Subject: battery-driven walking hero, tin toy

Hello,

We hold the licence for a television superhero. For next season we want a tin toy walking figure of him as his human self, in suit and boots, 320 mm tall. Children must know him by his face, and the head should turn by hand. Printed decoration is a separate job.

He should walk straight ahead on tables and smooth floors at 50 mm/s or more, with his arms swinging in time, until he is switched off. The rating on the box will be 3 V and 1.6 W while walking. He runs on dry cells that any corner shop sells. A set should give at least 4 hours of walking, and must be changed without tools. Switched off, he should not topple on an 8 degree slope, whichever way he faces. Please keep him under 750 g with cells. The carton is 190 mm wide and 135 mm deep inside.

He is for children from six. They will hold an arm or a leg while he walks, raise his arms, and pick him up by one arm. None of this may break or overheat him. No gap between the moving legs and the body may admit a 5 mm rod at any point of the stride, and no edge within reach may cut.

We plan 50,000 a year. It is a middle-priced toy: cost counts on every piece, but it should feel solid in the hand. Our factory is a tin toy works with a hand assembly line. There is no welding on that line, and we don't want to pay for separate left and right tools where one set will do.

Regards,
Product buying

**Design reasoning**

**What the walk asks for**

The toy must move itself, swing two arms and forgive being held. I take 100 N·mm at each hip, which is 100 / 107.5 = 0.93 N of push at the ankle. For mass I budget 586 g with cells. The steel pins may bring it nearer 650 g, so I use 6.4 N for handling loads.

**A gait that can't fall over**

| Choice | Taken | Rejected, and why |
|---|---|---|
| Gait | Both feet stay down and shuffle on one-way wheels | Lifted steps: the standing foot's inner wheel ends 7.3 mm from the middle plane, so the weight falls outside it |
| Soles | Kept level by a bar parallel to the leg | Fixed ankles: at 6.8° one of two axles 50 mm apart lifts 5.9 mm |
| Cell size | R14 (C), 3 Ah | AA: about 1 Ah in zinc-carbon, or 3.3 h at 0.3 A |
| Cell place | One in each leg | Beside the gear case: the crank pins reach 21.6 mm from the middle and the chest's inside is at 45.7 at its widest, leaving at most 24 mm for a 26.2 mm cell |
| Head | Soft one-piece casting | Pressed halves: the ears are undercut, and the neck groove, 1.5 mm high and 2.5 deep, is too narrow to draw in sheet |

The cells also lower the centre of gravity. I estimate it at 130 mm up and 2 mm ahead of the hips. The rear axle is 21 mm behind the hips, so he tips backward at atan(23/130) = 10°.

**From motor to stride**

A size 130 motor drives three spur stages, 10:48, 10:48 and 10:50, or 115:1. At 9,000 rpm the crank turns at 78 rpm. Two cranks half a turn apart have a throw of 3.3 mm. Each pin runs in a slotted lever 28 mm above the hip, so a leg swings asin(3.3/28) = 6.8° each way.

One turn carries the body 4 × 107.5 × 0.118 = 51 mm, or 66 mm/s. The ten-tooth ratchets can waste one tooth per step, which is 3.8 mm at a 12 mm wheel. That still leaves 56 mm/s.

| Crank torque | N·mm |
|---|---|
| Two hips at 100 N·mm | 24 |
| Two arms at 15 N·mm, through 3.3/17 | 6 |
| Available: 0.45 mN·m × 115 × 0.73 | 38 |
| Motor stalled | 120 |

In a stall one crank pin takes 120 / 3.3 = 36 N. The last wheel's teeth take 120 / 12.5 = 9.6 N. At 3 mm face, module 0.5 and a form factor of 0.4 that is 16 MPa; acetal yields at about 65. Alkaline cells can drive 1.2 A through the stalled motor, which raises both by a third, to 48 N and 21 MPa, until the fuse opens. The gears therefore need no clutch. The pin loads hold at mid swing: a leg held near the end of its swing loads its pin harder, and the pins' riveted 2.5 mm tails must be worked out for that.

**Arms that give way**

A 41 mm link from each crank pin works a 17 mm arm lever, so the arms swing 11° each way. The lever carries a brass hub, and a 25 N wave washer presses the arm against it. A held or raised arm slips at about 50 N·mm. That is 3 N in the link and 10 N·mm at the crank, so the motor is not stalled.

Lifted by one fist, whose middle is 49.6 mm outside the rod's last shoulder, the toy loads the 4 mm part of the rod with 6.4 × 49.6 = 317 N·mm, or about 50 MPa, against a yield of about 200 even in soft wire. The hub has 0.4 mm of play in the body shells, which take over under a heavier load.

**A held leg, and the wiring**

A held leg stalls the motor at 3 V / 3.2 Ω = 0.94 A. A resettable fuse on the left cell holds 0.4 A and is sure to trip from 0.8 A. A second fuse guards the right cell against a short. Each stands on its cell's upper tag, so any short between the leads runs through a fuse.

Two sleeved leads leave each leg close to the hip pin, where it moves least, and end in a keyed plug at the gear case. Five fixed leads join the sockets, motor, slide switch and thermal switch. The thermal switch is glued to the motor's strap, and is meant to guard the motor when low cells stall it without tripping the fuse.

**Thin skins round a stiff case**

The loads of legs and arms meet in a folded case of 0.6 mm steel, with walls 24.2 mm apart inside. The hip pin, bar pin and shoulder rod are stepped, so that the walls trap them and each limb stops on a shoulder. The body's 0.3 mm shells are mainly covers; the limbs' halves, of the same sheet, carry their own limb's load.

The body's leg openings are 2.5 mm longer than the leg at each end. The leg shifts about 2 mm at that height, so the gap runs from about 0.3 to 4.5 mm.

**Pieces, materials and processes**

At 50,000 a year, press tools and heading dies pay for themselves. Tabs, folded seams and rivets replace welding.

| Pieces | Material | Process, and what it asks |
|---|---|---|
| Body shells, arm and leg halves, shoes | steel DC01, 0.3, lacquered | Drawn and pierced; each limb splits into open halves, closed by a folded rim |
| Hatches | steel DC01, 0.4, lacquered | Stamped and folded |
| Gear frame, cover, motor strap, soles, cell cradles | steel DC01, 0.3 to 0.6, zinc | Stamped and folded; tabs join them, and forks on the soles close round the axles |
| Levers, links, bars, posts, cranks, screw bracket, hinges, ratchets | steel DC01, 0.4 to 1.5, zinc | Stamped |
| Cross pins, shafts, axles, ankle and hinge pins, shoulder caps | cold-heading steel C10C, zinc | Headed; round steps, and flats on the crank shaft's ends |
| Bushes, crank pins, pivot rivets, hubs, leg spacers | brass C260 | Headed; ends riveted or rolled over |
| Pawls | phosphor bronze, 0.2 | Stamped |
| Cell contacts | stainless spring steel 301, 0.15, nickel | Stamped |
| Gear wheels | acetal | Injection moulded; hubs taper 1° |
| Latches, pin caps | PA6 | Injection moulded |
| Wheels | rubber | Moulded |
| Contact cards | card | Die cut |
| Head | PVC, 2 mm | Rotationally cast; the soft skin peels out of its undercuts |

Bought: motor, brass pinions, switch, thermal switch, fuses, plugs and sockets, wave washers, shims, E-clips, screws, tubular rivets, solder tags, leads, ribbon and cells.

**Building it, and getting back in**

1. Fit bushes, bracket, switch, socket and motor to the gear frame. The motor passes through a keyhole with its pinion on. Glue the thermal switch to the motor's strap.
2. Lay in the shafts and cross pins, close the cover and stake on the cranks.
3. Build each leg with its cradle, hatch and latch, then its foot. Hang it on the hip pin, cap it and plug it in.
4. Fit the arms, with their links on the crank pins, then the E-clips and shoulder caps.
5. Fold the case's four tabs over the chest. Seat the head's neck groove, close the back, punch in four tabs and drive two screws.

Cells go in through a hinged hatch on each leg, held by a turn button. A ribbon lifts the cell out. Repairs inside the body mean bending four tabs open, which they will stand only a few times.

**Check against the brief**

| Target | Verdict |
|---|---|
| 320 mm tall | Met: 135 to the hips + 97.5 to the neck + 84.5 of skull + 3 of hair |
| 50 mm/s | Met by calculation at 3 V: 56 to 66 mm/s without wheel slip. Below about 2.75 V the lower figure falls under 50, so finer ratchets or a faster train must be worked out |
| Walks straight | To be tested |
| Arms swing in time | Met in beat: driven by the legs' own crank pins, 11° each way. Each arm turns back 0.13 to 0.16 s apart from its leg; if a sample looks out of step, the links need their own crank pins |
| Head turns by hand, known by his face | Turning met, with 0.35 mm of play round the neck groove; likeness to be tested |
| 3 V, 1.6 W walking | Met: 3 × 0.3 = 0.9 W |
| 4 hours | 3 / 0.3 = 10 h nominal; zinc-carbon gives less at this drain, to be tested |
| Cells changed without tools | Met: R14 is a common shop size, the latch turns by hand, and the 28.2 × 53 mm opening passes a 26.2 × 50 mm cell |
| 8° slope | Estimated 10° backward, 12° forward, 17° sideways; to be tested. Facing downhill he may roll, as the wheels are free that way |
| 750 g | Met: 586 g budget, about 650 g at the heavy estimate |
| Carton 190 × 135 mm | Met: about 170 wide, and 117 deep with the feet furthest apart |
| Held or raised arm | Met by calculation: the arm slips. With one held the crank needs about 36 N·mm, and with both 43, against the 38 at the fuse's holding current, so he may stop until the fuse cools |
| Lifting by one arm | Met by calculation for the rod; the grip of the pressed-on shoulder cap under a sideways pull is to be tested |
| Held leg | Fresh cells trip the fuse. Below about 2.6 V the current may stay under 0.8 A, leaving up to 2 W as heat. The thermal switch on the motor is there to open the circuit; to be tested, and the test sets its temperature |
| 5 mm rod | Met on paper at 4.5 mm, or up to 4.7 with the pins' play, so gauge samples. A throw of 3.5 mm would leave a gap of 4.8 mm, and the play could take most of the 0.2 mm to spare |
| No cutting edges | Missed: limb seams and the hatches' lower ends are folded, but the body's edges are only deburred, with the burr inward. Sheet this thin can cut even so: the back's rim and the shoes' tops must be folded under, and the edges of the leg openings turned up into the body by 1 mm, which costs further press strokes. The chest's edge must step in by 0.3 mm to make room for the back's fold. Also bare are the hatches' upper and side edges, the rims of the cell openings and the legs' lower ends, which rise nearly 2 mm above the shoes; these need folds or covers |
| Shared tools | Met for legs, shoes and hatches; missed for the arms, whose bent shape needs left and right tools. Would you take straight arms, alike front and back, to save the second set? |
| 50,000 a year, middle price | Not costed, which must be done before tools are ordered; the slow casting of the head is the main risk. Solid feel is to be judged on samples |

The lowest tabs and rivets clear the floor by 1.2 mm, so he is no walker for rugs.

**Still open**

All tests and sums named above come before release, first of all the heat of a held leg, which sets the thermal switch's temperature, and the rod gauge at the legs.

The model below doesn't yet have the changes that these call for:

- Bare edges of back, leg openings, shoes, hatches, cell openings and the legs' lower ends: it has to be worked out how the folds end at the back's tabs and openings, at the notches for the legs' seams and at the shoes' ankle ears, and how the chest steps in. No release until this is settled.
- Speed on part-used cells: finer ratchets or a faster train, still to be worked out. No release until this is settled.
- Shape of the arms: the buyer's choice, needed before tools are ordered, but no bar to release.

design.py (build123d, millimetres) builds the pieces and their assembly, and ends with product, the parts list, where each made piece names the folder of its shop programs. Part 1 of 3:

FILE: design.py
import math
from bisect import bisect
from collections import namedtuple
from functools import cache
from itertools import accumulate

from build123d import *


# Mirror Man tin walker. x runs to the figure's left, and it faces -y. Heights in the body and legs count from the hip pin.

# ---- Stock and fits
TIN = 0.3
STRIP = 1  # levers, bars and links
PIN, PIN_PLAY, PIN_LEAD = 2.5, 0.15, 0.6  # ankles, bars and rivets
PIN_HOLE = PIN + PIN_PLAY
LIMB_PIN, CRANK_PIN, ROD_TIP = 4, 3, 3  # hips and shoulders; the cranks; the shoulder rod's ends
END_PLAY, FLOAT = 0.1, 0.25  # along a pin: on a single piece, and each way where several pieces add up
TAB_W, TAB_L, SLOT_PLAY = 4, 2.5, 0.4  # tabs that are folded over in assembly
KEY_PLAY = 0.1  # across the tabs that drive a limb

# ---- Axes
HIP_Z = 135
ANKLE_Z, LEG_X = 27.5, 23.5
SHOULDER_Z = 72.5
NECK_Y, NECK_Z = -1.5, 97.5
CRANK_Z, THROW = 28, 3.3  # legs swing 7 degrees each way; a longer throw opens the gap at the body
BAR_Y = -18
AXLE_Y, AXLE_Z = (-29, 21), 6  # it tips at over 10 degrees either way
ARM_LEVER_L, LINK_L = 17, 41  # arms swing 11 degrees each way
ARM_CARRY = 11.5  # the arms hang this far forward at mid swing
CRANK_POSE = 15  # the left throw, back from upright

# ---- Head
VINYL = 2
NECK_R = 20
NECK_GROOVE_R, NECK_GROOVE, NECK_LIP_R, NECK_LIP_Z, NECK_PLAY = 17, (-0.9, 0.6), 19.5, -4, 0.35
SKULL = [  # height in front, its rise toward the ears, half width, depth in front, depth behind, fullness of the face
    (1, 0, NECK_R, NECK_R, NECK_R, 2), (5, 5, NECK_R, NECK_R, NECK_R, 2), (7.5, 10, 20.5, 22, 20.5, 2), (9, 11, 21.5, 28.5, 21.5, 2),
    (11.5, 11, 22.5, 32.5, 23, 2.1), (16.5, 9, 24, 34.5, 25, 2.3), (23.5, 6, 25.5, 34.5, 27.5, 2.6), (31.5, 3, 26.5, 34, 29.5, 2.7),
    (39.5, 1, 27, 33, 31.5, 2.7), (47.5, 0, 28, 33.5, 32.5, 2.7), (57.5, 0, 29, 33.5, 32.5, 2.4), (67.5, 0, 26.5, 30.5, 28.5, 2.1),
    (75.5, 0, 21, 24.5, 22.5, 2), (81.5, 0, 12, 14.5, 13, 2), (84, 0, 4, 5, 5, 2), (84.5, 0, 1, 1, 1, 2)]
FACE = {  # strokes of the modelling tool, alike on both sides: x, height, radius, relief
    "nose": [(0, 48, 4, 0.5), (0, 43.5, 4.5, 2.2), (0, 34.5, 6, 7)],
    "wing": [(4, 32.5, 3.5, 3)],
    "nostril": [(2.5, 30.5, 1.5, -0.8)],
    "socket": [(8, 45.5, 6.5, -2.4), (14, 45.5, 6.5, -1.2)],
    "eyeball": [(9.5, 45, 4, 1), (13, 45, 4, 0.8)],
    "upper lid": [(5, 44.5, 1, 0.4), (7.5, 47, 1.3, 0.9), (12, 48, 1.3, 1), (16, 46.5, 1.3, 0.9), (18.5, 44.5, 1, 0.4)],
    "lower lid": [(5, 44, 1, 0.3), (9, 42, 1.3, 0.6), (14, 42, 1.3, 0.6), (17.5, 44, 1, 0.3)],
    "brow ridge": [(6, 52, 7, 0.8), (15, 53, 7, 1)],
    "eyebrow": [(5, 50, 2.2, 1), (13, 53.5, 2.8, 1.3), (19, 51, 2, 1)],
    "cheek": [(15, 33, 10, 1)],
    "muzzle": [(0, 23.5, 11, 1.2)],
    "upper lip": [(0, 25, 2, 1), (2, 25.5, 2.2, 1.3), (6.5, 24, 1.3, 0.4)],
    "lower lip": [(0, 22, 2.5, 1.5), (3, 22, 2.3, 1.2), (6, 23, 1.3, 0.3)],
    "mouth": [(0, 23.5, 1.1, -0.8), (7.5, 24, 1.2, -1)],
    "philtrum": [(0, 28.5, 1.3, -0.4), (0, 26.5, 1.3, -0.4)],
    "under the lip": [(0, 18.5, 3, -0.8), (3, 18.5, 3, -0.6)],
    "chin": [(0, 13.5, 6, 0.8)]}
SIDEBURN = [(57, 40), (60, 32.5), (105, 32.5), (115, 28), (135, 20), (180, 16.5), (200, 17.5)]
FRINGE = [(-48, 48.5), (-44, 58), (-40, 60), (-25, 60), (0, 59.5), (20, 60.5), (30, 62), (39, 64.5), (47, 57), (52, 48.5)]
HAIRLINE = [(-a, z) for a, z in SIDEBURN[::-1]] + FRINGE + SIDEBURN  # degrees round from the nose, height
HAIR_EDGE, HAIR_DEEP, SCALP_R = 1, 3, 28
PARTING = [(18.5, -24, 2.5, -2.2), (18.5, 6, 2.5, -2.2), (14, 18, 2.5, -0.5)]  # from above: x, y, radius, relief
QUIFF = [(12, -24, 9, 1.2), (10, -8, 11, 0.8), (10, 4, 11, 0.8)]
STRANDS, STRAND_DEEP = 64, 0.4
FORELOCK, WHORL, NAPE = (21, -22, 66), (12, 17, 76), (0, 22, 6)  # they run from the parting, between the first two, to the nape
EAR_AT, EAR_FLARE, EAR_LEAN, EAR_RAKE = (27.5, -2, 36), 25, 14, 16
EAR = [(-10, 0.5, 0.3), (-9, 2.5, 1.5), (-5, 4, 2), (0, 5.8, 2.2), (5, 6.2, 2.2), (8.5, 4.2, 1.7), (10, 0.5, 0.3)]  # height, half width, half thickness
EAR_HOLLOW = [  # the bowl, and the furrow inside the rim; relief as a share of the half thickness
    [(-1, -4, 2.4, -1), (-1.5, 0.5, 3, -1.1)], [(2.6, -2, 1.4, -0.3), (3.4, 3, 1.7, -0.7), (2, 6.5, 1.7, -0.7), (-1.5, 6, 1.7, -0.6)]]
EAR_ROOT = [  # the wall sinks into it: y, height, radius, relief
    [(-3.3, 29.3, 2.4, 1.5), (-1.5, 32, 2, 1.6), (-0.2, 35, 2, 1.7), (0.2, 39.5, 2.6, 2), (-0.2, 43, 2.4, 1.2)], [(-2.8, 40.5, 3, 0.7), (-2.8, 43, 3, 0.7)]]

# ---- Torso
TORSO = [  # height, half width, depth of the chest, depth of the back
    (-18.5, 27, 17, 13), (-18, 32, 23, 19), (-16, 37.5, 30.5, 26), (-11, 41.5, 36, 31.5), (-4, 43, 38, 34), (5, 43.5, 38.5, 34),
    (17, 41.5, 38, 31.5), (28, 40, 38, 29), (37, 39.5, 38.5, 29), (47, 41.5, 39.5, 30), (57, 44.5, 40.5, 31.5), (68, 46, 40.5, 32.5),
    (79, 46, 38, 32), (87, 45.5, 34, 29.5), (93, 42, 29, 25.5), (96, 34, 25, 22), (NECK_Z, 23.5, 23, 20)]
TORSO_FULL = 3.2
PECTORAL = [(16, 67, 20, 1.5), (21, 68, 20, 1.5)]  # x, height, radius, relief
LAP, LAP_PLAY, LAP_FLARE, FLARE_L = 1.5, 0.2, 0.3, 7.5  # each shell runs so far past the middle; the back's rim flares, to lead the chest in
SHELL_TABS = [((33, 96.2), 90), ((41.5, 47), 0)]  # on each shoulder and flank: x and height, and the way out of the body
SHELL_TAB_W, SHELL_TAB_Y, SHELL_TAB_HOOK = 4.5, -4, 2.5  # the back's tabs are punched down into slots in the chest
SHOULDER_PLAY = 0.4  # round the arm hub; the shells take over from the rod under a heavy load
LEG_HOLE_PLAY, LEG_HOLE_SWING, LEG_HOLE_TOP, SEAM_NOTCH_W = 1, 2.5, -7, 3  # the openings follow the legs, so that no gap admits a 5 mm rod
BELLY_TAB_Z, BELLY_TAB_W, BELLY_TAB_L, BELLY_SEAT_Y = (-4.5, 19.5), 4.5, 3.5, -37.2
SCREW_X, SCREW_Z, SCREW_SEAT_Y, SCREW_SEAT_R = 15, 33, 28.2, 2.8
SCREW, SCREW_L, SCREW_HOLE = 2.5, 4, 2.9

# ---- Arms
ARM = [  # in the seam: y and height of the front edge and of the rear edge; then the depths of the outer and the inner half
    (-2, 21.5, 0, 21.5, 1, 0.5), (-5.5, 21, 3.5, 21, 3.5, 2.5), (-10.5, 18.5, 8.5, 18.5, 7.5, 5), (-15, 13.5, 13, 13.5, 12, 7.5),
    (-18.5, 4, 18, 3, 16.5, 9.5), (-19, -6, 22, -7, 19.5, 11), (-15.5, -15.5, 26, -17, 20, 12), (-9.5, -24.5, 30, -25.5, 20, 12),
    (-3.5, -32, 33, -33, 19, 12.5), (0, -39, 34.5, -41, 18, 13.5), (-0.5, -48.5, 32.5, -53, 17.5, 14.5), (-1.5, -57, 29.5, -64, 16, 15),
    (-3, -64, 25, -72.5, 14, 14.5), (-4, -67, 21, -78, 12.5, 14), (-8, -71.5, 19, -82.5, 15, 15.5), (-13, -80.5, 18, -89, 16.5, 16),
    (-16, -88.5, 15, -95, 16.5, 15), (-14.5, -94, 11.5, -99, 12.5, 12), (-9.5, -97.5, 6.5, -100.5, 7, 6.5), (-4.5, -99.5, 1.5, -100.8, 2.5, 2.5),
    (-2.5, -100.3, -1, -100.6, 0.6, 0.5)]
FINGERS = [[(-6.5, -83, 2.4, -0.5), (-11.5, -97, 2.4, -0.8)], [(1.5, -86, 2.4, -0.5), (-3, -101, 2.4, -0.8)], [(9, -89, 2.4, -0.5), (5.5, -102, 2.4, -0.8)]]
ELBOW_CREASE = [(0, -40, 5, -1.2), (5, -40.5, 5, -1.2), (13, -41, 4.5, -0.2)]
ARM_X, ARM_TILT, ARM_FULL = 54.5, 9, (2.4, 3)
ARM_SEAT_IN, ARM_SEAT_OUT = 47.5, 72  # flats square to the shoulder rod
SEAM, FLANGE = 1.3, 0.85  # how far the folded rim stands out, and the flange inside it
DOME_D, DOME_L, DOME_BORE_L = 5, 3.5, 2.4  # bright caps on the shoulder rod
ARM_LEVER_R, ARM_WEB_AT, ARM_WEB_W, ARM_WEB_OUT = 5, 1, 9, 6  # a bail from the link to the shoulder; its web passes the motor
LINK_W = 7
HUB_L, HUB_NECK, HUB_END, HUB_LIP = 3.5, 8, 6, (8, 0.5)  # the flange's length, which keeps the lever off the shells, the arm's seat, the ends and their rolled lips
WAVE_D, WAVE_BORE, WAVE_T, WAVE_HIGH = 14, 8.2, 0.15, 0.6  # 25 N: a held arm slips at about 50 N mm, and its weight asks 15 at most
SHIM_D, SHIM_T = 12, 0.5  # DIN 988

# ---- Legs
LEG_TOP, LEG_END = 7, -112
LEG_HALF_W, LEG_HALF_D, LEG_FLAT, LEG_TAPER = 14, 22.5, 16, 1.3  # at the hip pin
LEG_NECK, LEG_NECK_W, LEG_SHOULDER = (-14.5, -11), 6, -10.5  # the inner half steps in to pass the gear case
LEVER_HALF, LEVER_NECK, LEVER_FOOT, LEVER_TAB_Z, LEVER_TAB_W = 10, 4.5, -9, -2, 3
EYE_R = 3  # of levers, bars and posts
SLEEVE_D, SLEEVE_FLANGE, SLEEVE_LIP = 5.4, (8, 0.8), (7.2, 0.5)  # the hip's bearing, which also rivets the lever to the leg
HATCH_W, HATCH_TOP, HATCH_END, HATCH_PROUD, HATCH_CURL, HATCH_T = 32, -39, -95.5, 1.2, 280, 0.4  # thicker than the shells, as it is handled
HATCH_HEM, HATCH_HEM_R = 1.2, 0.05  # the lower end is folded under, so that it can't cut
HINGE_Z, HINGE_PIN, HINGE_W, HINGE_T, HINGE_EAR_R, HINGE_RIVET_Z = -36.5, 1.5, 17, 0.4, 1.7, -31.5
LATCH_Z, LATCH_W, LATCH_L, LATCH_H = -100.5, 5.5, 9, 2.2
PIP_AT, PIP_D, PIP_H, LATCH_LEAD = 7.3, 1.8, 0.3, 0.35  # a pip under the latch's nose drops into a hole in the hatch
HATCH_OPEN, LATCH_TURN = (104, 118), 119  # just before the left and the right hatch meet the fists, and until a latch meets its shoe
NOSE_LIFT = 4.5  # degrees, to pass its pip over the hatch; the hatch and the leg's wall give most of this
DOOR_W, DOOR_L, DOOR_R = 28.2, 53, 0.3  # the opening under the hatch; the cradle's tabs stand in its corners
CAP_D, CAP_L, CAP_BORE, CAP_BORE_L = 5, 4.5, 2.41, 3.5  # grey push-on caps; the pins' ends are knurled

# ---- Cell bays
CELL_D, CELL_L, CELL_NUB_D, CELL_NUB_L = 26.2, 50, 7.5, 1.5  # IEC R14 (C)
CELL_Z, CELL_DEEP = -67, 14
CRADLE_W, CRADLE_L, CRADLE_DEEP = 27.8, 65, 27.7
CRADLE_NECK = 7  # a tongue stands this far above the floor, and is folded over the leads
CARD_T, CARD_EAR, CARD_EAR_W = 1.5, 1.3, 8
CONTACT_T, CONTACT_W, CONTACT_RISE, CONTACT_ANGLE, EYELET_OFF = 0.15, 10, 2.2, 13.5, 9.8
CONTACT_FREE = 8.5  # degrees: each leaf presses 3 N on a cell of 50, and 1 N on one of 48.6
TAPE_W, TAPE_T, TAPE_GLUED, TAPE_WRAP = 10, 0.15, 11, 280

# ---- Feet
SHOE = [  # height, half width, toe, heel; the crown above the opening is trimmed to two ears
    (-4, 22.5, 53.5, 38), (3, 22.5, 53.5, 38), (10, 22, 52.5, 37.5), (16, 21.5, 50, 36.5), (20, 20.5, 44, 34.5), (22.5, 19.5, 35.5, 32),
    (23.8, 18.4, 30, 29.5), (25.4, 17.3, 27.5, 27.5), (31.5, 17.1, 27, 27), (33.5, 16, 25.5, 25.5), (34, 14, 23, 23)]
SHOE_TOP, SHOE_EAR_X, SHOE_EAR_R = 24.2, 17.3, 3.6
SHOE_TAB_Y, SHOE_TAB_W = 8, 5
SOLE_Z, SOLE_T = 1.5, 0.5
AXLE, AXLE_HOLE, AXLE_EAR_X, AXLE_EAR_R, FORK_GAP = 2, 2.15, 11, 2.5, 0.2  # the ears are forks, pinched shut over the finished axle
AXLE_SEAT, AXLE_COLLAR = 2.5, (3.5, 1)  # for the ratchet
WHEEL_W, WHEEL_GROOVES, WHEEL_BORE = 5, 18, 1.7
RATCHET_R, RATCHET_TEETH, RATCHET_T = 4, 10, 1.5
PAWL_L, PAWL_W, PAWL_T, PAWL_ROOT = 15, 3, 0.2, 4
POST_Y, POST_W, POST_TAB_Y = -14, 13, 4
POCKET_W, POCKET_L, POCKET_R = 10, 15, 2  # the post stands on a boss of the sole, with its tabs in the hollow under it

# ---- Gear case and train
CASE_X, CASE_T = 12.1, 0.6  # inside of each wall
CASE_FLOOR, CASE_TOP, CASE_BACK_TOP = BELLY_TAB_Z[0] - BELLY_TAB_W / 2, 78, 45
BRACKET_H, BRACKET_T, BRACKET_RIVET_X, COLLAR_H = 9, 1.5, 7, 1  # the screws engage one diameter
CASE_FRONT, CASE_BACK = BELLY_SEAT_Y + TIN, SCREW_SEAT_Y - TIN - BRACKET_T
FLANGES = [(CASE_BACK, CASE_FLOOR, CASE_BACK_TOP, (4, 41)), (-34, 1.5, 13.5, (7.5,)), (-31, 36, 72, (54,))]  # outer face y, from, to, tabs
WINDOWS = [((-13, 16), 14, 14), ((1.5, 48), 14, 16)]  # in both walls, to grease the train: middle, width, height
MODULE, PINION_TEETH, WHEEL_TEETH, CRANK_TEETH = 0.5, 10, 48, 50  # 115 to 1
BACKLASH, WHEEL_ADDENDUM = 0.06, 0.8  # off each tooth; in modules, so that the tips clear the pinions' roots
PINION_L, PINION_BORE = 5, 1.98
WHEEL_T, WHEEL_HUB, CRANK_WHEEL_T, CRANK_WHEEL_HUB, HUB_FILLET = 2, (5, 5), 3, (8, 7), 0.6  # hubs: diameter and length
TRAIN_ANGLES = (150, 105, 75)  # from the crank to the second shaft, on to the first, on to the motor
SHAFT, JOURNAL, CRANK_BODY, CRANK_SHAFT, CRANK_FLATS, GRIP = 2, 1.2, 4, 3, 2, 0.03  # GRIP: bores that are pressed on a knurl are so much smaller
CROSS_PINS = {"hip": (6, 5), "bar": (4.5, 3.5), "shoulder": (6, 5)}  # diameters between the walls, which they space, and from there to the levers
BUSH_PLAY, BUSH_WALL, BUSH_FLANGE, BUSH_LIP = 0.1, 0.45, 1, 0.25  # brass bushes, rolled into the walls
CRANK_T, CRANK_STAKE, CRANK_HEAD = 1.2, 0.8, 0.35  # STAKE: so much of the shaft stands out of a crank, and is peened out by HEAD
CRANK_PIN_COLLAR, CRANK_PIN_TAIL, CRANK_PIN_HEAD, CRANK_PIN_TIP = (3.6, 0.9), (2.5, 0.8), 3.4, 2.85  # the tail is riveted over behind the crank; the groove is rolled in the tip
E_CLIP_GROOVE, E_CLIP_SLOT, E_CLIP_D, E_CLIP_T = 2.3, 0.65, 6, 0.6  # DIN 6799
MOTOR_D, MOTOR_FLATS, MOTOR_L, MOTOR_CAP, MOTOR_BOSS, MOTOR_BOSS_H, MOTOR_SHAFT_L, MOTOR_TAG = 20.1, 15.1, 25, 5, 6.1, 1.6, 9, 3  # size 130, with rear terminals
STRAP_T, STRAP_W = 0.5, 10
KEYHOLE_D, KEYHOLE_RISE = 6.8, 8  # the motor goes in and out with its pinion on
FUSE_D, FUSE_T, FUSE_LEAD, FUSE_PITCH, FUSE_REACH, FUSE_DROP = 7.4, 3, 0.5, 5.1, 8, 3.5
THERMAL_L, THERMAL_W, THERMAL_T, THERMAL_PITCH = 20, 8, 4, 3  # the thermal switch in its sleeve; PITCH: between its leads
LEAD, SLEEVED = 1.2, 1.6  # stranded 0.14 mm2 in PVC, good for 2 A; in a sleeve where it flexes or meets an edge
CLIP_W, CLIP_L, CLIP_GAP, CLIP_AT = 3, 3.4, 1.5, (18.5, 41)  # tongues that are folded over two sleeved leads, and grip them
SOCKET_AT, SOCKET_W, SOCKET_H, SOCKET_OUT, SOCKET_IN, SOCKET_RIM = (17, 13), 7.4, 5.8, 2, 6, 0.8  # one in each wall, for that leg's plug
PLUG_W, PLUG_H, PLUG_L, PLUG_IN, PLUG_KEY, PLUG_PITCH = 5.8, 3.6, 7, 4, (1.5, 0.5), 2
BARB, BARB_ARM = 0.4, (0.6, 2.5)  # the socket's latches: thickness and width

# ---- Switch
SWITCH_Y, SWITCH_L, SWITCH_H, SWITCH_T, SWITCH_TRAVEL = 35.8, 21.5, 7.5, 0.4, 4
KNOB, KNOB_PROUD = 4.2, 4.5
SLIDER_L, SLIDER_W, SLIDER_T = 15.5, 5.8, 2.2
SWITCH_TAB_X, SWITCH_TAB_W, LUG_X, LUG_W, LUG_L = 7.5, 2.5, 2.35, 2, 4

# ---- Bought rivets as set: shank, bore, head, head height, grip
Rivet = namedtuple("Rivet", "d bore head high grip")
TIN_RIVET = Rivet(2, 1.4, 3.6, 0.6, TIN + HINGE_T)
LATCH_RIVET = Rivet(2.5, 1.9, 4, 0.3, LATCH_H + TIN)
BRACKET_RIVET = Rivet(2.5, 1.9, 4, 0.3, BRACKET_T + CASE_T)
CELL_EYELET = Rivet(3, 2, 4.5, 0.5, CONTACT_T + CARD_T + TIN)
RIVET_PLAY = 0.1
PIVOT_TAIL, PIVOT_HEAD, PIVOT_HEAD_H = 1.8, 4.5, 0.8  # shoulder rivet
TAG_HOLE, TAG_RING, TAG_W, TAG_EYE, TAG_REACH = 3.2, 5.5, 3, 1.4, 10.5  # solder tag; REACH: from the rivet to the eye

# ---- Sizes that follow
LEG_L = HIP_Z - ANKLE_Z
WALL_X = CASE_X + CASE_T
SHAFT_X = CASE_X - BUSH_FLANGE - FLOAT  # the shoulders of all three shafts
CRANK_X = WALL_X + BUSH_LIP + FLOAT + 0.6
LEVER_X = LEG_X - LEG_NECK_W - STRIP
LINK_X = LEVER_X + STRIP + 0.3
ARM_LEVER_X = LINK_X + STRIP + END_PLAY
E_CLIP_X = LINK_X + STRIP + 2 * FLOAT
E_CLIP_AT = E_CLIP_X - CRANK_X - CRANK_T
BAR_X = LEG_X - STRIP / 2 - END_PLAY - STRIP
CAP_X = {"hip": LEG_X + LEG_HALF_W + FLOAT, "bar": BAR_X + STRIP + END_PLAY, "shoulder": ARM_SEAT_OUT + 2 * FLOAT}
STOP_X = {"hip": LEVER_X - SLEEVE_LIP[1] - FLOAT, "bar": BAR_X - END_PLAY, "shoulder": ARM_LEVER_X - FLOAT}
POST_Z = SOLE_Z + SOLE_T + STRIP
LEVER_REST = -math.degrees(math.asin(ARM_LEVER_L / (SHOULDER_Z - CRANK_Z)))  # the arm lever stands square to its link at mid swing
HINGE_OUT = HATCH_PROUD + HINGE_PIN / 2 + 0.05
CARD_Z = CELL_L / 2 + CONTACT_RISE
CRADLE_TAB_Z = (DOOR_L - SLOT_PLAY - TAB_W) / 2
UP, DOWN = (Align.CENTER, Align.CENTER, Align.MIN), (Align.CENTER, Align.CENTER, Align.MAX)


def polar(length, angle, start=(0, 0)):
    return start[0] + length * math.cos(math.radians(angle)), start[1] + length * math.sin(math.radians(angle))


CRANK_AT = (0, CRANK_Z)
SECOND_AT = polar(MODULE * (PINION_TEETH + CRANK_TEETH) / 2, TRAIN_ANGLES[0], CRANK_AT)
FIRST_AT = polar(MODULE * (PINION_TEETH + WHEEL_TEETH) / 2, TRAIN_ANGLES[1], SECOND_AT)
MOTOR_AT = polar(MODULE * (PINION_TEETH + WHEEL_TEETH) / 2, TRAIN_ANGLES[2], FIRST_AT)
MOTOR_PINION_X, FIRST_X, SECOND_X, CRANK_WHEEL_X = -10.5, -9, -2.5, 3.5  # where each gear begins
ROD = Plane((0, 0, 0), (0, 1, 0), (1, 0, -math.tan(math.radians(ARM_TILT))))  # in an arm: square to the shoulder rod
LEG_SIDE = Plane((LEG_HALF_W, 0, 0), (0, 1, 0), (1, 0, math.tan(math.radians(LEG_TAPER))))  # in a leg: its flat outer side


# ======== Lofted skins. A skin is a list of rings of points.
def eased(rows, count, size=None):
    """Rows at even steps, on curves that pass through the given ones and never overshoot them."""
    steps = [math.dist(a[:size], b[:size]) for a, b in zip(rows, rows[1:])]
    rates = [[(v - u) / h for u, v in zip(a, b)] for a, b, h in zip(rows, rows[1:], steps)]
    slopes = [rates[0], *([2 * p * q / (p + q) if p * q > 0 else 0 for p, q in zip(a, b)] for a, b in zip(rates, rates[1:])), rates[-1]]
    run, out = [0, *accumulate(steps)], []
    for i in range(count):
        s = run[-1] * i / (count - 1)
        k = min(bisect(run, s), len(steps)) - 1
        t, h = (s - run[k]) / steps[k], steps[k]
        out.append([(1 + 2 * t) * (1 - t) ** 2 * a + t * (1 - t) ** 2 * h * p + t * t * (3 - 2 * t) * b + t * t * (t - 1) * h * q
                    for a, b, p, q in zip(rows[k], rows[k + 1], slopes[k], slopes[k + 1])])
    return out


def arch(half, high, full, count):
    """Points at even steps from (half, 0) over the crown toward (-half, 0). full: 2 an ellipse, 4 nearly square."""
    ways = [polar(1, k) for k in range(181)]
    fine = [(half * c * r, high * s * r) for c, s in ways for r in [(abs(c) ** full + abs(s) ** full) ** (-1 / full)]]
    return eased(fine, count + 1)[:-1]


def normal(rings, i, j):
    ring, before, after = rings[i], rings[max(i - 1, 0)], rings[min(i + 1, len(rings) - 1)]
    a = [q - p for p, q in zip(ring[j - 1], ring[(j + 1) % len(ring)])]
    b = [q - p for p, q in zip(before[j], after[j])]
    square = [a[k - 2] * b[k - 1] - a[k - 1] * b[k - 2] for k in range(3)]
    return [v / math.hypot(*square) for v in square]


def pushed(rings, by):
    """The skin moved outward: by a distance, or by a relief that is a function of the point."""
    return [[[p + n * far for far in [by(*point) if callable(by) else by] for p, n in zip(point, normal(rings, i, j))]
             for j, point in enumerate(ring)] for i, ring in enumerate(rings)]


def lining(rings, plain, wall, reach=4):
    """The inside of a wall under a modelled skin, which bridges what is too narrow for it. plain: the skin before modelling."""
    def under(i, j):
        point, (u, v, w), deep = rings[i][j], normal(plain, i, j), wall
        for ring in rings[max(i - reach, 0):i + reach + 1]:
            for k in range(j - reach, j + reach + 1):
                x, y, z = (p - q for p, q in zip(point, ring[k % len(ring)]))
                below = x * u + y * v + z * w
                if (left := wall**2 + below**2 - x * x - y * y - z * z) > 0:
                    deep = max(deep, below + math.sqrt(left))
        return [p - n * deep for p, n in zip(point, (u, v, w))]

    return [[under(i, j) for j in range(len(ring))] for i, ring in enumerate(rings)]


def lofted(rings, start):
    """The solid in a skin, closed by flat ends. start: the point of each ring at which the loft closes."""
    rings = [[Vector(p) for p in ring[start:] + ring[:start]] for ring in rings]
    for end in (0, -1):
        ring = rings[end]
        middle = sum(ring, Vector()) / len(ring)
        square = sum(((a - middle).cross(b - middle) for a, b in zip(ring, ring[1:] + ring[:1])), Vector()).normalized()
        rings[end] = [p - square * (p - middle).dot(square) for p in ring]
    steps = list(range(len(rings[0]) + 1))
    return Solid.make_loft([Wire([Edge.make_spline(ring, periodic=True, parameters=steps)]) for ring in rings])


def nearest(line, u, v):
    """How far (u, v) is from a line of points, and the line's other values there."""
    best = (math.inf, ())
    for a, b in zip(line, line[1:] or line):
        du, dv = b[0] - a[0], b[1] - a[1]
        t = min(max(((u - a[0]) * du + (v - a[1]) * dv) / (du * du + dv * dv or 1), 0), 1)
        if (far := math.hypot(u - a[0] - t * du, v - a[1] - t * dv)) < best[0]:
            best = (far, [p + t * (q - p) for p, q in zip(a[2:], b[2:])])
    return best


def stroke(line, u, v):
    """The relief at (u, v) of a soft ridge or furrow along a line of (u, v, radius, relief)."""
    far, (radius, relief) = nearest(line, u, v)
    return relief * max(1 - (far / radius) ** 2, 0) ** 2


def ramp(t):
    t = min(max(t, 0), 1)
    return t * t * (3 - 2 * t)


# ======== Folded strip. A bend begins at "at"; its flange runs the way "way" (degrees) and is "wide" across; a positive angle folds up.
# "fitted" is the angle and radius that a tab has after assembly; "free" is how much further a spring is bent than it sits.
Bend = namedtuple("Bend", "at way wide angle radius fitted free", defaults=(None, 0))
Flat = namedtuple("Flat", "sketch thick bends")


def neutral(thick, radius):
    return 0.38 if radius <= thick else 0.43 if radius <= 3 * thick else 0.5


def allowance(thick, angle, radius, k=None):
    return math.radians(abs(angle)) * (radius + (k or neutral(thick, radius)) * thick)


def folded(flat, fitted=True):
    """The flat with its bends made, which are listed from the base outward."""
    t, zones, rest = flat.thick, [], flat.sketch
    for bend in flat.bends:
        angle, radius, k = (*bend.fitted, 0.5) if fitted and bend.fitted else (bend.angle, bend.radius, None)
        if angle:
            length, root = allowance(t, angle, radius, k), Location((*bend.at, 0), bend.way)
            rest = rest.cut(root * Pos(length / 2, 0) * Face.make_rect(length, bend.wide))
            zones.append((root, length, bend.wide, angle, radius))
    faces = rest.faces()
    under = lambda root, x: min(range(len(faces)), key=lambda i: faces[i].distance_to((root * Pos(x, 0)).position))
    places, solids = {}, []
    for root, length, wide, angle, radius in zones:
        parent = places.setdefault(under(root, -0.02), Location()) * root
        centre = t + radius if angle > 0 else -radius
        places[under(root, length + 0.02)] = parent * Pos(0, 0, centre) * Rot(0, -angle, 0) * Pos(-length, 0, -centre) * root.inverse()
        section = Face.make_rect(wide, t, Plane((0, 0, t / 2), (0, 1, 0), (1, 0, 0)))
        solids.append(parent * Solid.revolve(section, abs(angle), Axis((0, 0, centre), (0, -angle, 0))))
    solids += [places.get(i, Location()) * Solid.extrude(face, (0, 0, t)) for i, face in enumerate(faces)]
    return solids[0].fuse(*solids[1:]) if zones else solids[0]


def tongue(at, way, wide, length, corner=None):
    """A tab or flange with rounded corners that stands out of an edge."""
    with BuildSketch() as shape:
        with Locations((length / 2 - 0.25, 0)):
            Rectangle(length + 0.5, wide)
        fillet(shape.vertices().group_by(Axis.X)[-1], corner or min(0.4 * wide, 0.6 * length))
    return shape.sketch.moved(Location((*at, 0), way))


def tab(at, way, wide, thick, through, side, lying=TAB_L, corner=None):
    """A tab that passes through a sheet and is folded flat on it, up (side 1) or down: its outline and its bend."""
    radius = min(thick / 2, through)
    length = through - radius + allowance(thick, 90, radius, 0.5) + lying
    return tongue(at, way, wide, length, corner), Bend(polar(through - radius, way, at), way, wide, 0, radius, (90 * side, radius))


def clinch(at, way, wide, thick, through):
    """A tab that is bent up, passes through a sheet that lies on the piece, and is folded back on it."""
    length = allowance(thick, 180, through / 2, 0.5) + TAB_L
    return tongue(at, way, wide, length), Bend(at, way, wide, 90, thick / 2, (180, through / 2))


def clinch_slot(at, way, wide, thick):
    with BuildSketch() as slot:
        with Locations((0.75 * thick + 0.05, 0)):
            Rectangle(1.5 * thick + 0.1, wide + KEY_PLAY)
    return slot.sketch.moved(Location((*at, 0), way))


def formed(flat, fitted=True):
    with BuildPart() as piece:
        add(folded(flat, fitted))
    return piece.part


# ======== Head: origin in the middle of the neck, on the shoulders
def hair(x, y, z):
    """How far the hair stands off the skull."""
    line, round_ = [(math.radians(a) * SCALP_R, h) for a, h in HAIRLINE], math.atan2(x, -y) * SCALP_R
    crossings = sum((a[0] > round_) != (b[0] > round_) and z > a[1] + (b[1] - a[1]) * (round_ - a[0]) / (b[0] - a[0]) for a, b in zip(line, line[1:]))
    if crossings % 2 == 0:
        return 0
    root = Vector(FORELOCK) + (Vector(WHORL) - Vector(FORELOCK)) * ramp((y + 25) / 60)
    along, point = (root - Vector(NAPE)).normalized(), Vector(x, y, z) - Vector(NAPE)
    behind = along.cross(Vector(1, 0, 0)).normalized()
    u, v, inside = point.dot(behind), point.dot(along.cross(behind)), nearest(line, round_, z)[0]
    edge = HAIR_EDGE * (1 + ramp((z - 50) / 10) * ramp(-y / 10)) * ramp(inside / 1.6)  # the fringe is cut thicker
    deep = edge + (HAIR_DEEP - edge) * ramp(inside / 8) * ramp((z - 25) / 35)
    waves = (stroke(PARTING, x, y) + stroke(QUIFF, x, y)) * ramp((z - 60) / 6)
    strands = STRAND_DEEP / 2 * math.cos(STRANDS * math.atan2(v, u)) * ramp((math.hypot(u, v) - 10) / 12)
    return deep + (waves + strands) * ramp(inside / 2)


@cache
def skull(levels=130, count=132):
    """Rings from the neck to the crown; they tilt with the jaw."""
    return [[(x, y, z + rise) for x, y in arch(half, back, 2, count)] + [(-x, -y, z + rise * (1 - y / front)) for x, y in arch(half, front, full, count)]
            for z, rise, half, front, back, full in eased(SKULL, levels, 5)]


@cache
def head_skin():
    """The hair laid on the skull, and the features pressed forward out of the face."""
    return [[(x, y - sum(stroke(line, abs(x), z) for line in FACE.values()) * (y < -15), z) for x, y, z in ring] for ring in pushed(skull(), hair)]


def ear():
    hollow = lambda u, z: sum(stroke(line, u, z) for line in EAR_HOLLOW)
    rings = [[(-y * side * (1 + hollow(x * side, z) * (side < 0)), x * side, z) for side in (1, -1) for x, y in arch(half, thick, 2.6, 22)]
             for z, half, thick in eased(EAR, 34)]
    return Pos(EAR_AT) * Rot(0, EAR_LEAN, 0) * Rot(0, 0, -EAR_FLARE) * Rot(-EAR_RAKE, 0, 0) * lofted(rings, 11)


@cache
def head_outside():
    with BuildPart() as head:
        add(lofted(head_skin(), 66))
        add([ear(), ear().mirror(Plane.YZ)])
        low, high = NECK_GROOVE
        with BuildSketch(Plane.XZ):  # the groove and lip that the shells close on
            Polygon((0, NECK_LIP_Z), (NECK_LIP_R, NECK_LIP_Z), (NECK_LIP_R, low), (NECK_GROOVE_R, low), (NECK_GROOVE_R, high),
                    (NECK_R - 0.1, high), (NECK_R - 0.1, 2), (0, 2), align=None)
        revolve(axis=Axis.Z)
    return head.part


def make_head():
    room = [[(x + math.copysign(sum(stroke(line, y, z) for line in EAR_ROOT), x), y, z) for x, y, z in ring[::2]] for ring in lining(head_skin(), skull(), VINYL)[:-2]]
    bore, shoulder = NECK_GROOVE_R - VINYL, NECK_GROOVE[1]
    with BuildPart() as head:
        add(head_outside())
        add(lofted(room, 33), mode=Mode.SUBTRACT)
        with Locations((0, 0, shoulder)):
            Cylinder(NECK_R - VINYL / 2, VINYL, align=UP)
        with BuildSketch(Plane.XZ):  # the neck's closed end keeps the lip round; its air slit is left out
            Polygon((0, NECK_LIP_Z + VINYL), (bore + 0.3, NECK_LIP_Z + VINYL), (bore, NECK_GROOVE[0]), (bore, shoulder), (bore + 0.55, shoulder + 0.7 * VINYL),
                    (bore + VINYL, shoulder + VINYL + 0.1), (0, shoulder + VINYL + 0.1), align=None)
        revolve(axis=Axis.Z, mode=Mode.SUBTRACT)
    return head.part


# ======== Torso shells: origin on the hip pin
@cache
def torso_body(offset, back):
    rings = [[(x, y, z) for x, y in arch(half, behind, TORSO_FULL, 28)] + [(-x, -y - stroke(PECTORAL, abs(x), z) * ramp(abs(x) / 16), z) for x, y in arch(half, ahead, TORSO_FULL, 28)]
             for z, half, ahead, behind in eased(TORSO, 48)]
    flare = lambda y, z: LAP_FLARE * min(max(1 - (y + LAP) / FLARE_L, 0), 2) ** 3 * ramp((NECK_Z - z) / 1.5) * ramp((z - TORSO[0][0]) / 2.5)
    return lofted(pushed(rings, lambda x, y, z: offset + back * flare(y, z)), 42 if back else 14)


@cache
def chest_form(inset):
    """The chest's outside, or with an inset its inside."""
    with BuildPart() as form:
        add(torso_body(-inset, False))
        for side in (1, -1):  # a sunk, D-shaped seat for each belly tab
            for z in BELLY_TAB_Z:
                for out in (0, 1.5):
                    grow = 0.4 * inset + out
                    with BuildSketch(Plane.ZX.offset(BELLY_SEAT_Y + inset - out)) as seat:
                        with Locations((z, side * (CASE_X - 1.5))):
                            Rectangle(BELLY_TAB_W + 1.2 + 2 * grow, BELLY_TAB_L + 2.5 + 2 * grow)
                        nose, heel = seat.vertices().group_by(Axis.Y)[::side]
                        fillet(nose, BELLY_TAB_W / 2 + 0.4 + grow)
                        fillet(heel, 0.6 + grow)
                loft(mode=Mode.SUBTRACT)
    return form.part


@cache
def back_form(inset):
    with BuildPart() as form:
        add(torso_body(TIN + LAP_PLAY - inset, True))
        with Locations(Plane.ZX.offset(SCREW_SEAT_Y - inset)):  # flat seats for the screws
            with Locations((SCREW_Z, SCREW_X), (SCREW_Z, -SCREW_X)):
                Cone(SCREW_SEAT_R + 0.3 * inset, SCREW_SEAT_R + 4 + 0.3 * inset, 2.5, align=UP, mode=Mode.SUBTRACT)
    return form.part


def neck_hole():
    with BuildSketch(Plane.XY.offset(NECK_Z)) as hole:
        with Locations((0, NECK_Y)):
            Circle(NECK_GROOVE_R + NECK_PLAY)
    return hole.sketch


def shoulder_hole():
    with BuildSketch(Plane.YZ) as hole:
        with Locations((0, SHOULDER_Z)):
            Circle(WAVE_D / 2 + SHOULDER_PLAY)
    return hole.sketch


def leg_openings():
    half, deep = leg_size(TORSO[0][0])
    half, flat = half + LEG_HOLE_PLAY, LEG_FLAT + LEG_HOLE_SWING
    with BuildSketch(Plane.XY.offset(LEG_HOLE_TOP)) as holes:
        for x in (LEG_X, -LEG_X):
            with Locations((x, flat), (x, -flat)):
                Ellipse(half, deep - LEG_FLAT)
            with Locations((x, 0)):
                Rectangle(2 * half, 2 * flat)
                RectangleRounded(SEAM_NOTCH_W, 2 * (deep + LEG_HOLE_SWING + SEAM), 0.8)
    return holes.sketch


def torso_openings():
    """Neck, shoulders and legs: half of each opening lies in either shell."""
    with BuildPart() as cuts:
        extrude(neck_hole(), 4, both=True)
        extrude(shoulder_hole(), ARM_SEAT_IN + 5, both=True)
        extrude(leg_openings(), -15)
    return cuts.part


def at_shell_tabs(wide, y0, y1, inward):
    """A block at each of the four tabs, from outside the body to a depth under the chest's skin."""
    with BuildPart() as blocks:
        for (x, z), way in SHELL_TABS:
            for side in (1, -1):
                out, up = polar(1, way)
                with Locations(Plane((side * x, (y0 + y1) / 2, z), (0, 1, 0), (side * out, 0, up)).offset(-inward)):
                    Box(abs(y1 - y0), wide, inward + 4, align=UP)
    return blocks.part


def tab_slots():
    return at_shell_tabs(SHELL_TAB_W + SLOT_PLAY, SHELL_TAB_Y - SLOT_PLAY, SHELL_TAB_Y + TIN, 3)


def belly_slots():
    with BuildSketch(Plane.ZX) as slots:
        with Locations([(z, side * (CASE_X + CASE_T / 2)) for side in (1, -1) for z in BELLY_TAB_Z]):
            Rectangle(BELLY_TAB_W + SLOT_PLAY, CASE_T + SLOT_PLAY)
    return slots.sketch


def back_holes():
    with BuildSketch(Plane.ZX) as holes:
        with Locations((SCREW_Z, SCREW_X), (SCREW_Z, -SCREW_X)):
            Circle(SCREW_HOLE / 2)
        RectangleRounded(SWITCH_H + 0.6, SWITCH_L + 0.6, 0.3)
    return holes.sketch


def make_chest_shell():
    with BuildPart() as shell:
        add(chest_form(0))
        add(chest_form(TIN), mode=Mode.SUBTRACT)
        split(bisect_by=Plane.XZ.offset(-LAP))
        add(torso_openings(), mode=Mode.SUBTRACT)
        extrude(belly_slots(), -45, mode=Mode.SUBTRACT)
        add(tab_slots(), mode=Mode.SUBTRACT)
    return shell.part


def shell_tabs(fitted):
    return at_shell_tabs(SHELL_TAB_W, SHELL_TAB_Y - SHELL_TAB_HOOK * (not fitted), 0, SHELL_TAB_HOOK)


def make_back_shell(fitted=True):
    with BuildPart() as room:
        add(back_form(TIN))
        if fitted:
            add(at_shell_tabs(SHELL_TAB_W + 1, SHELL_TAB_Y - 1, SHELL_TAB_Y + TIN, SHELL_TAB_HOOK - 1), mode=Mode.SUBTRACT)
    with BuildPart() as trim:
        with Locations((0, -LAP, NECK_Z / 2)):
            Box(4 * ARM_SEAT_IN, ARM_SEAT_IN, 2 * NECK_Z, align=(Align.CENTER, Align.MIN, Align.CENTER))
        add(shell_tabs(fitted))
    with BuildPart() as shell:
        add(back_form(0))
        add(room.part, mode=Mode.SUBTRACT)
        add(trim.part, mode=Mode.INTERSECT)
        add(torso_openings(), mode=Mode.SUBTRACT)
        extrude(back_holes(), 45, mode=Mode.SUBTRACT)
    return shell.part


# ======== Seams of arms and legs: the outer half's rim is drawn as a skirt, then folded round the inner half's flange.
# Each list gives steps of x, and of how far the metal stands out there.
RIM_DRAWN = [(-SEAM, SEAM), (TIN / 2, SEAM), (TIN, SEAM - TIN / 2)]
RIM_FOLDED = [(-2 * TIN, SEAM - TIN / 2), (-1.5 * TIN, SEAM), *RIM_DRAWN[1:]]
SKIRT_ROOM = [(-2 * SEAM, SEAM - TIN), (0, SEAM - TIN)]
FOLD_ROOM = [(-TIN, SEAM - TIN), (0, SEAM - TIN)]
FOLD_MOUTH = [(-2 * SEAM, TIN), (-TIN / 2, TIN)]


# ======== Arms: origin on the shoulder rod; the seam lies in x = 0
@cache
def arm_rings():
    rings = []
    for y0, z0, y1, z1, outer, inner in eased(ARM, 64):
        half = math.hypot(y1 - y0, z1 - z0) / 2
        section = arch(half, outer, ARM_FULL[0], 32) + [(-u, -x) for u, x in arch(half, inner, ARM_FULL[1], 32)]
        rings.append([(x, (y0 + y1 + (y1 - y0) * u / half) / 2, (z0 + z1 + (z1 - z0) * u / half) / 2) for u, x in section])
    return pushed(rings, lambda x, y, z: sum(stroke(line, y, z) for line in (*FINGERS, ELBOW_CREASE)) * ramp(abs(x) / 4))


def arm_outline(x, grow):
    rim = [ring[0][1:] for ring in arm_rings()] + [ring[len(ring) // 2][1:] for ring in arm_rings()[::-1]]
    ways = [(Vector(after) - Vector(before)).normalized() for before, after in zip(rim[-1:] + rim, rim[1:] + rim[:1])]
    points = [Vector(x, y - grow * way.Y, z + grow * way.X) for (y, z), way in zip(rim, ways)]
    return Wire([Edge.make_spline(points, periodic=True, parameters=list(range(len(rim) + 1)))])


def arm_layer(steps):
    """A slab in the seam; at each step's x it is so much larger than the arm."""
    return Solid.make_loft([arm_outline(*step) for step in steps], ruled=True)


@cache
def arm_form(outer, inset):
    with BuildPart() as form:
        add(lofted(pushed(arm_rings(), -inset), 48 if outer else 16))
        if outer:
            with Locations(ROD.offset(ARM_SEAT_OUT - ARM_X - inset)):
                Cone(DOME_D / 2 + 0.3 + 0.4 * inset, DOME_D / 2 + 4.3 + 0.4 * inset, 4, align=UP, mode=Mode.SUBTRACT)
        else:
            split(bisect_by=ROD.offset(ARM_SEAT_IN - ARM_X + inset))
    return form.part


def arm_holes(outer):
    with BuildSketch(ROD) as holes:
        Circle(((ROD_TIP if outer else HUB_NECK) + PIN_PLAY) / 2)
    return holes.sketch


@cache
def make_left_arm_outer(fitted=True):
    with BuildPart() as half:
        add(arm_form(True, 0))
        split(bisect_by=Plane.YZ.offset(TIN / 2))
        add(arm_layer(RIM_FOLDED if fitted else RIM_DRAWN))
        for room in (FOLD_ROOM, FOLD_MOUTH) if fitted else (SKIRT_ROOM,):
            add(arm_layer(room), mode=Mode.SUBTRACT)
        add(arm_form(True, TIN), mode=Mode.SUBTRACT)
        extrude(arm_holes(True), 30, mode=Mode.SUBTRACT)
    return half.part


@cache
def make_left_arm_inner():
    with BuildPart() as half:
        add(arm_form(False, 0))
        split(bisect_by=Plane.YZ.offset(-TIN / 2), keep=Keep.BOTTOM)
        add(arm_layer([(-TIN, FLANGE), (0, FLANGE)]))
        add(arm_form(False, TIN), mode=Mode.SUBTRACT)
        extrude(arm_holes(False), -30, mode=Mode.SUBTRACT)
    return half.part


def make_right_arm_outer(fitted=True):
    with BuildPart() as half:
        add(mirror(make_left_arm_outer(fitted), Plane.YZ, mode=Mode.PRIVATE))
    return half.part


def make_right_arm_inner():
    with BuildPart() as half:
        add(mirror(make_left_arm_inner(), Plane.YZ, mode=Mode.PRIVATE))
    return half.part


def arm_lever_flat():
    """One cheek carries the link, straight above the crank; the web reaches out to the other, which carries the hub."""
    bend, middle = allowance(STRIP, 90, STRIP), ARM_WEB_AT + ARM_WEB_W / 2
    second = ARM_WEB_OUT + bend + ARM_SEAT_IN - HUB_L - ARM_LEVER_X - 4 * STRIP
    far = second + bend + ARM_WEB_OUT
    with BuildSketch() as flat:
        with Locations((0, 0), (0, far)):
            Circle(ARM_LEVER_R)
        with Locations((ARM_WEB_AT, -EYE_R)):
            RectangleRounded(ARM_WEB_W, far + 2 * EYE_R, 2, align=Align.MIN)
        with Locations((ARM_LEVER_L / 2, 0)):
            SlotCenterToCenter(ARM_LEVER_L, 2 * EYE_R)
        with Locations((ARM_LEVER_L, 0)):
            Circle((PIVOT_TAIL + RIVET_PLAY) / 2, mode=Mode.SUBTRACT)
        Circle((LIMB_PIN + PIN_PLAY) / 2, mode=Mode.SUBTRACT)
        with Locations((0, far)):
            Circle((HUB_END - GRIP) / 2, mode=Mode.SUBTRACT)
    return Flat(flat.sketch, STRIP, [Bend((middle, y), 90, ARM_WEB_W, 90, STRIP) for y in (ARM_WEB_OUT, second)])


def make_arm_lever():
    return formed(arm_lever_flat())


def link_flat():
    with BuildSketch() as flat:
        with Locations((LINK_L / 2, 0)):
            SlotCenterToCenter(LINK_L, LINK_W)
        Circle((CRANK_PIN + PIN_PLAY) / 2, mode=Mode.SUBTRACT)
        with Locations((LINK_L, 0)):
            Circle(PIN_HOLE / 2, mode=Mode.SUBTRACT)
    return Flat(flat.sketch, STRIP, [])


def make_arm_link():
    return formed(link_flat())


# ======== Legs: origin on the hip pin; the seam lies in x = 0. Both legs take the same halves.
def leg_size(z):
    grow = -z * math.tan(math.radians(LEG_TAPER))
    return LEG_HALF_W + grow, LEG_HALF_D + grow


@cache
def leg_form(outer, inset):
    """One side of the leg, running on past both ends; its inside also runs on past the seam."""
    low, high, lower = LEG_END - 6, LEG_TOP + 6, 0.5 * inset
    levels = [(low, leg_size(low)[0]), (high, leg_size(high)[0])]
    if not outer:
        levels[1:] = [(LEG_NECK[0] - lower, leg_size(LEG_NECK[0])[0]), (LEG_NECK[1] - lower, LEG_NECK_W), (high, LEG_NECK_W)]
    with BuildPart() as form:
        for z, half in levels:
            w, d = half - inset, leg_size(z)[1] - inset
            flat = max(LEG_FLAT, d - w + 0.1)  # the neck's ends are nearly round
            with BuildSketch(Plane.XY.offset(z)):
                with Locations((0, flat), (0, -flat)):
                    Ellipse(w, d - flat)
                Rectangle(2 * w, 2 * flat)
                split(bisect_by=Plane.YZ.offset(-inset))
        loft(ruled=True)
    return form.part


def leg_layer(steps):
    """A slab in the seam; at each step's x it is so much deeper than the leg."""
    with BuildPart() as layer:
        for z in (LEG_END - 6, LEG_TOP + 6):
            edge = [(x, leg_size(z)[1] + grow) for x, grow in steps]
            with BuildSketch(Plane.XY.offset(z)):
                Polygon(*[(x, -y) for x, y in edge], *edge[::-1], align=None)
        loft(ruled=True)
    return layer.part


def leg_profile():
    """The leg from the side. Its top is open, and falls away from the hip pin for the bar and the leads."""
    half = [(30, LEG_END), (30, LEG_SHOULDER), (LEG_FLAT - 1, LEG_SHOULDER), (LEG_FLAT - 4, LEG_TOP)]
    with BuildSketch(Plane.YZ) as side:
        Polygon(*half, *[(-y, z) for y, z in half[::-1]], align=None)
        fillet(side.vertices().filter_by_position(Axis.X, -LEG_FLAT, LEG_FLAT), 3)
    return side.sketch


LEVER_TABS = [((LEVER_HALF, LEVER_TAB_Z), 0), ((-LEVER_HALF, LEVER_TAB_Z), 180), ((0, LEVER_FOOT), -90)]


def leg_holes(outer):
    with BuildSketch(Plane.YZ) as holes:
        Circle(PIN_HOLE / 2 if outer else (SLEEVE_D + RIVET_PLAY) / 2)
        with Locations((0, -LEG_L)):
            Circle(PIN_HOLE / 2)
        if not outer:
            add([clinch_slot(at, way, LEVER_TAB_W, STRIP) for at, way in LEVER_TABS])
    return holes.sketch


def hatch_holes():
    with BuildSketch(LEG_SIDE) as holes:
        with Locations((0, CELL_Z)):
            RectangleRounded(DOOR_W, DOOR_L, DOOR_R)
        with Locations((0, HINGE_Z + HINGE_EAR_R + 0.5)):
            RectangleRounded(HINGE_W + 0.6, 10, 0.5, align=(Align.CENTER, Align.MAX))
        for z, rivet in ((HINGE_RIVET_Z, TIN_RIVET), (LATCH_Z, LATCH_RIVET)):
            with Locations((0, z)):
                Circle((rivet.d + RIVET_PLAY) / 2)
    return holes.sketch

def make_leg_outer(fitted=True):
    with BuildPart() as half:
        add(leg_form(True, 0))
        add(leg_layer(RIM_FOLDED if fitted else RIM_DRAWN))
        for room in (FOLD_ROOM, FOLD_MOUTH) if fitted else (SKIRT_ROOM,):
            add(leg_layer(room), mode=Mode.SUBTRACT)
        add(leg_form(True, TIN), mode=Mode.SUBTRACT)
        extrude(leg_profile(), 30, both=True, mode=Mode.INTERSECT)
        extrude(leg_holes(True), 30, mode=Mode.SUBTRACT)
        extrude(hatch_holes(), 2, both=True, mode=Mode.SUBTRACT)
    return half.part


def make_leg_inner():
    with BuildPart() as half:
        add(leg_form(False, 0))
        add(leg_layer([(0, FLANGE), (TIN, FLANGE)]))
        add(leg_form(False, TIN), mode=Mode.SUBTRACT)
        extrude(leg_profile(), 30, both=True, mode=Mode.INTERSECT)
        extrude(leg_holes(False), 30, mode=Mode.SUBTRACT)
    return half.part


def leg_lever_flat():
    half = [(LEVER_HALF, LEVER_FOOT), (LEVER_HALF, 4), (LEVER_NECK, 18), (LEVER_NECK, CRANK_Z + THROW + LEVER_NECK)]
    tabs, bends = zip(*[clinch(at, way, LEVER_TAB_W, STRIP, TIN) for at, way in LEVER_TABS])
    with BuildSketch() as flat:
        Polygon(*half, *[(-y, z) for y, z in half[::-1]], align=None)
        fillet(flat.vertices(), 2.5)
        add(list(tabs))
        Circle((SLEEVE_D + RIVET_PLAY / 2) / 2, mode=Mode.SUBTRACT)
        with Locations((0, CRANK_Z)):
            SlotCenterToCenter(2 * THROW + 0.6, CRANK_PIN + PIN_PLAY, rotation=90, mode=Mode.SUBTRACT)
    return Flat(flat.sketch, STRIP, bends)


def make_leg_lever(fitted=True):
    return formed(leg_lever_flat(), fitted)


def bar_flat():
    """As long as the leg, so that the two keep the sole level."""
    with BuildSketch() as flat:
        with Locations((0, -LEG_L / 2)):
            SlotCenterToCenter(LEG_L, 2 * EYE_R, rotation=90)
        with Locations((0, 0), (0, -LEG_L)):
            Circle(PIN_HOLE / 2, mode=Mode.SUBTRACT)
    return Flat(flat.sketch, STRIP, [])


def make_levelling_bar():
    return formed(bar_flat())


# ======== Hatch and cell bay: drawn on the leg's outer side, x across it, y up, z outward
def hatch_flat():
    """Origin on the hinge pin, at the height of the hatch's underside."""
    top, end, curl_r = HATCH_TOP - HINGE_Z, HATCH_END - HINGE_Z + HATCH_T + HATCH_HEM_R, HINGE_OUT - HATCH_PROUD
    radius = HATCH_T / 2
    root, curl_w = HATCH_W / 2 - HATCH_T - radius, HINGE_W - 2 * HINGE_T - 0.6
    hem_w = 2 * root - 0.4
    edge = allowance(HATCH_T, 90, radius) + HATCH_PROUD - HATCH_T - radius
    with BuildSketch() as flat:
        with Locations((0, (top + end) / 2)):
            RectangleRounded(2 * (root + edge), top - end, 0.3)
        add(tongue((0, top), 90, curl_w, -top + allowance(HATCH_T, HATCH_CURL, curl_r) + 0.5, 0.05))
        add(tongue((0, end), -90, hem_w, allowance(HATCH_T, 180, HATCH_HEM_R) + HATCH_HEM, 0.3))
        with Locations((0, LATCH_Z + PIP_AT - HINGE_Z)):
            Circle((PIP_D + END_PLAY) / 2, mode=Mode.SUBTRACT)
    edges = [Bend((side * root, (top + end) / 2), 90 - 90 * side, top - end, -90, radius) for side in (1, -1)]
    return Flat(flat.sketch, HATCH_T, [*edges, Bend((0, end), -90, hem_w, -180, HATCH_HEM_R), Bend((0, 0), 90, curl_w, HATCH_CURL, curl_r)])


def make_hatch():
    return formed(hatch_flat())


def hinge_flat():
    """The leaf lies inside the leg; two ears stand out through the notch above the opening."""
    root, rivet = HINGE_W / 2 - 2 * HINGE_T, HINGE_RIVET_Z - HINGE_Z
    eye = root + allowance(HINGE_T, 90, HINGE_T) + HINGE_OUT + TIN - HINGE_T
    with BuildSketch() as flat:
        with Locations((0, -HINGE_EAR_R)):
            Rectangle(2 * root, HINGE_EAR_R + rivet + 3.5, align=(Align.CENTER, Align.MIN))
        fillet(flat.vertices().group_by(Axis.Y)[-1], 2)
        SlotCenterToCenter(2 * eye, 2 * HINGE_EAR_R)
        with Locations((eye, 0), (-eye, 0)):
            Circle((HINGE_PIN + END_PLAY) / 2, mode=Mode.SUBTRACT)
        with Locations((0, rivet)):
            Circle((TIN_RIVET.d + RIVET_PLAY) / 2, mode=Mode.SUBTRACT)
    return Flat(flat.sketch, HINGE_T, [Bend(polar(root, way), way, 2 * HINGE_EAR_R, 90, HINGE_T) for way in (0, 180)])


def make_hinge_leaf():
    return formed(hinge_flat())


def make_latch():
    with BuildPart() as latch:
        with BuildSketch():
            with Locations((0, (LATCH_L - LATCH_W / 2) / 2)):
                SlotOverall(LATCH_L + LATCH_W / 2, LATCH_W, rotation=90)
        extrude(amount=LATCH_H)
        fillet(latch.faces().sort_by(Axis.Z)[-1].edges(), 0.4)
        with Locations((0, LATCH_W / 2, 0)):  # the nose passes over the hatch
            Box(2 * LATCH_W, LATCH_L, HATCH_PROUD, align=(Align.CENTER, Align.MIN, Align.MIN), mode=Mode.SUBTRACT)
        with BuildSketch(Plane.XZ.offset(-LATCH_W / 2)):  # lead-ins, which ride up the hatch's edge
            with Locations((LATCH_W / 2, HATCH_PROUD), (-LATCH_W / 2, HATCH_PROUD)):
                Polygon((-3 * LATCH_LEAD, 0), (3 * LATCH_LEAD, 0), (0, LATCH_LEAD), align=None)
        extrude(amount=-LATCH_L, mode=Mode.SUBTRACT)
        with Locations((0, PIP_AT, HATCH_PROUD)):
            Cone(PIP_D / 2 - 2 * PIP_H, PIP_D / 2, PIP_H, align=DOWN)
        Hole((LATCH_RIVET.d + RIVET_PLAY) / 2)
    return latch.part


def cradle_flat():
    """A trough for the cell, notched for the two cards; four tabs fold out over the sides of the opening, and bear on its ends."""
    root = CRADLE_W / 2 - 2 * TIN
    edge = root + allowance(TIN, 90, TIN) + CRADLE_DEEP - 2 * TIN
    bends = [Bend(polar(root, way), way, CRADLE_L, 90, TIN) for way in (0, 180)]
    with BuildSketch() as flat:
        RectangleRounded(2 * edge, CRADLE_L, 1)
        add(tongue((0, CRADLE_L / 2), 90, 2 * CLIP_W, CRADLE_NECK + allowance(TIN, 180, CLIP_GAP / 2, 0.5) + CLIP_L))
        bends.append(Bend((0, CRADLE_L / 2 + CRADLE_NECK), 90, 2 * CLIP_W, 0, TIN, (180, CLIP_GAP / 2)))
        for side, way in ((1, 0), (-1, 180)):
            for end in (1, -1):
                tip, fold = tab((side * edge, end * CRADLE_TAB_Z), way, TAB_W, TIN, TIN, -1, 1.4)
                add(tip)
                bends.append(fold)
                with Locations((side * edge, end * (CARD_Z + CARD_T / 2))):
                    Rectangle(2 * CARD_EAR_W, CARD_T + 0.06, mode=Mode.SUBTRACT)
        with Locations((0, CARD_Z + CARD_T / 2), (0, -CARD_Z - CARD_T / 2)):
            Rectangle(CARD_EAR_W + SLOT_PLAY, CARD_T + 0.06, mode=Mode.SUBTRACT)
    return Flat(flat.sketch, TIN, bends)


def make_cell_cradle(fitted=True):
    return formed(cradle_flat(), fitted)


def card_flat():
    """Origin on the eyelet; x runs into the leg."""
    front, wide = EYELET_OFF + TIN - CELL_DEEP + 0.03, CRADLE_W - 2 * TIN - 0.6
    with BuildSketch() as flat:
        with Locations((front, 0)):
            RectangleRounded(CRADLE_DEEP - TIN - END_PLAY, wide, 1, align=(Align.MIN, Align.CENTER))
            RectangleRounded(CARD_EAR_W - END_PLAY, CRADLE_W + 2 * CARD_EAR, 0.5, align=(Align.MIN, Align.CENTER))
            RectangleRounded(CRADLE_DEEP + 0.8, CARD_EAR_W, 0.5, align=(Align.MIN, Align.CENTER))
        Circle((CELL_EYELET.d + RIVET_PLAY) / 2, mode=Mode.SUBTRACT)
    return Flat(flat.sketch, CARD_T, [])


def make_contact_card():
    return formed(card_flat())


def contact_flat():
    """The leaf rises away from the hatch, so that the cell rides up it."""
    t, root, radius = CONTACT_T, 2.5, 1
    drop = 1 - math.cos(math.radians(CONTACT_ANGLE))
    leaf = (CONTACT_RISE - t - drop * (2 * radius + t)) / math.sin(math.radians(CONTACT_ANGLE))
    crest = root + allowance(t, CONTACT_ANGLE, radius) + leaf
    with BuildSketch() as flat:
        with Locations((-root, 0)):
            RectangleRounded(root + crest + 3, CONTACT_W, 1.5, align=(Align.MIN, Align.CENTER))
        Circle((CELL_EYELET.d + RIVET_PLAY) / 2, mode=Mode.SUBTRACT)
    return Flat(flat.sketch, t, [Bend((root, 0), 0, CONTACT_W, CONTACT_ANGLE, radius, free=CONTACT_FREE), Bend((crest, 0), 0, CONTACT_W, -2 * CONTACT_ANGLE, radius)])


def make_cell_contact():
    return formed(contact_flat())
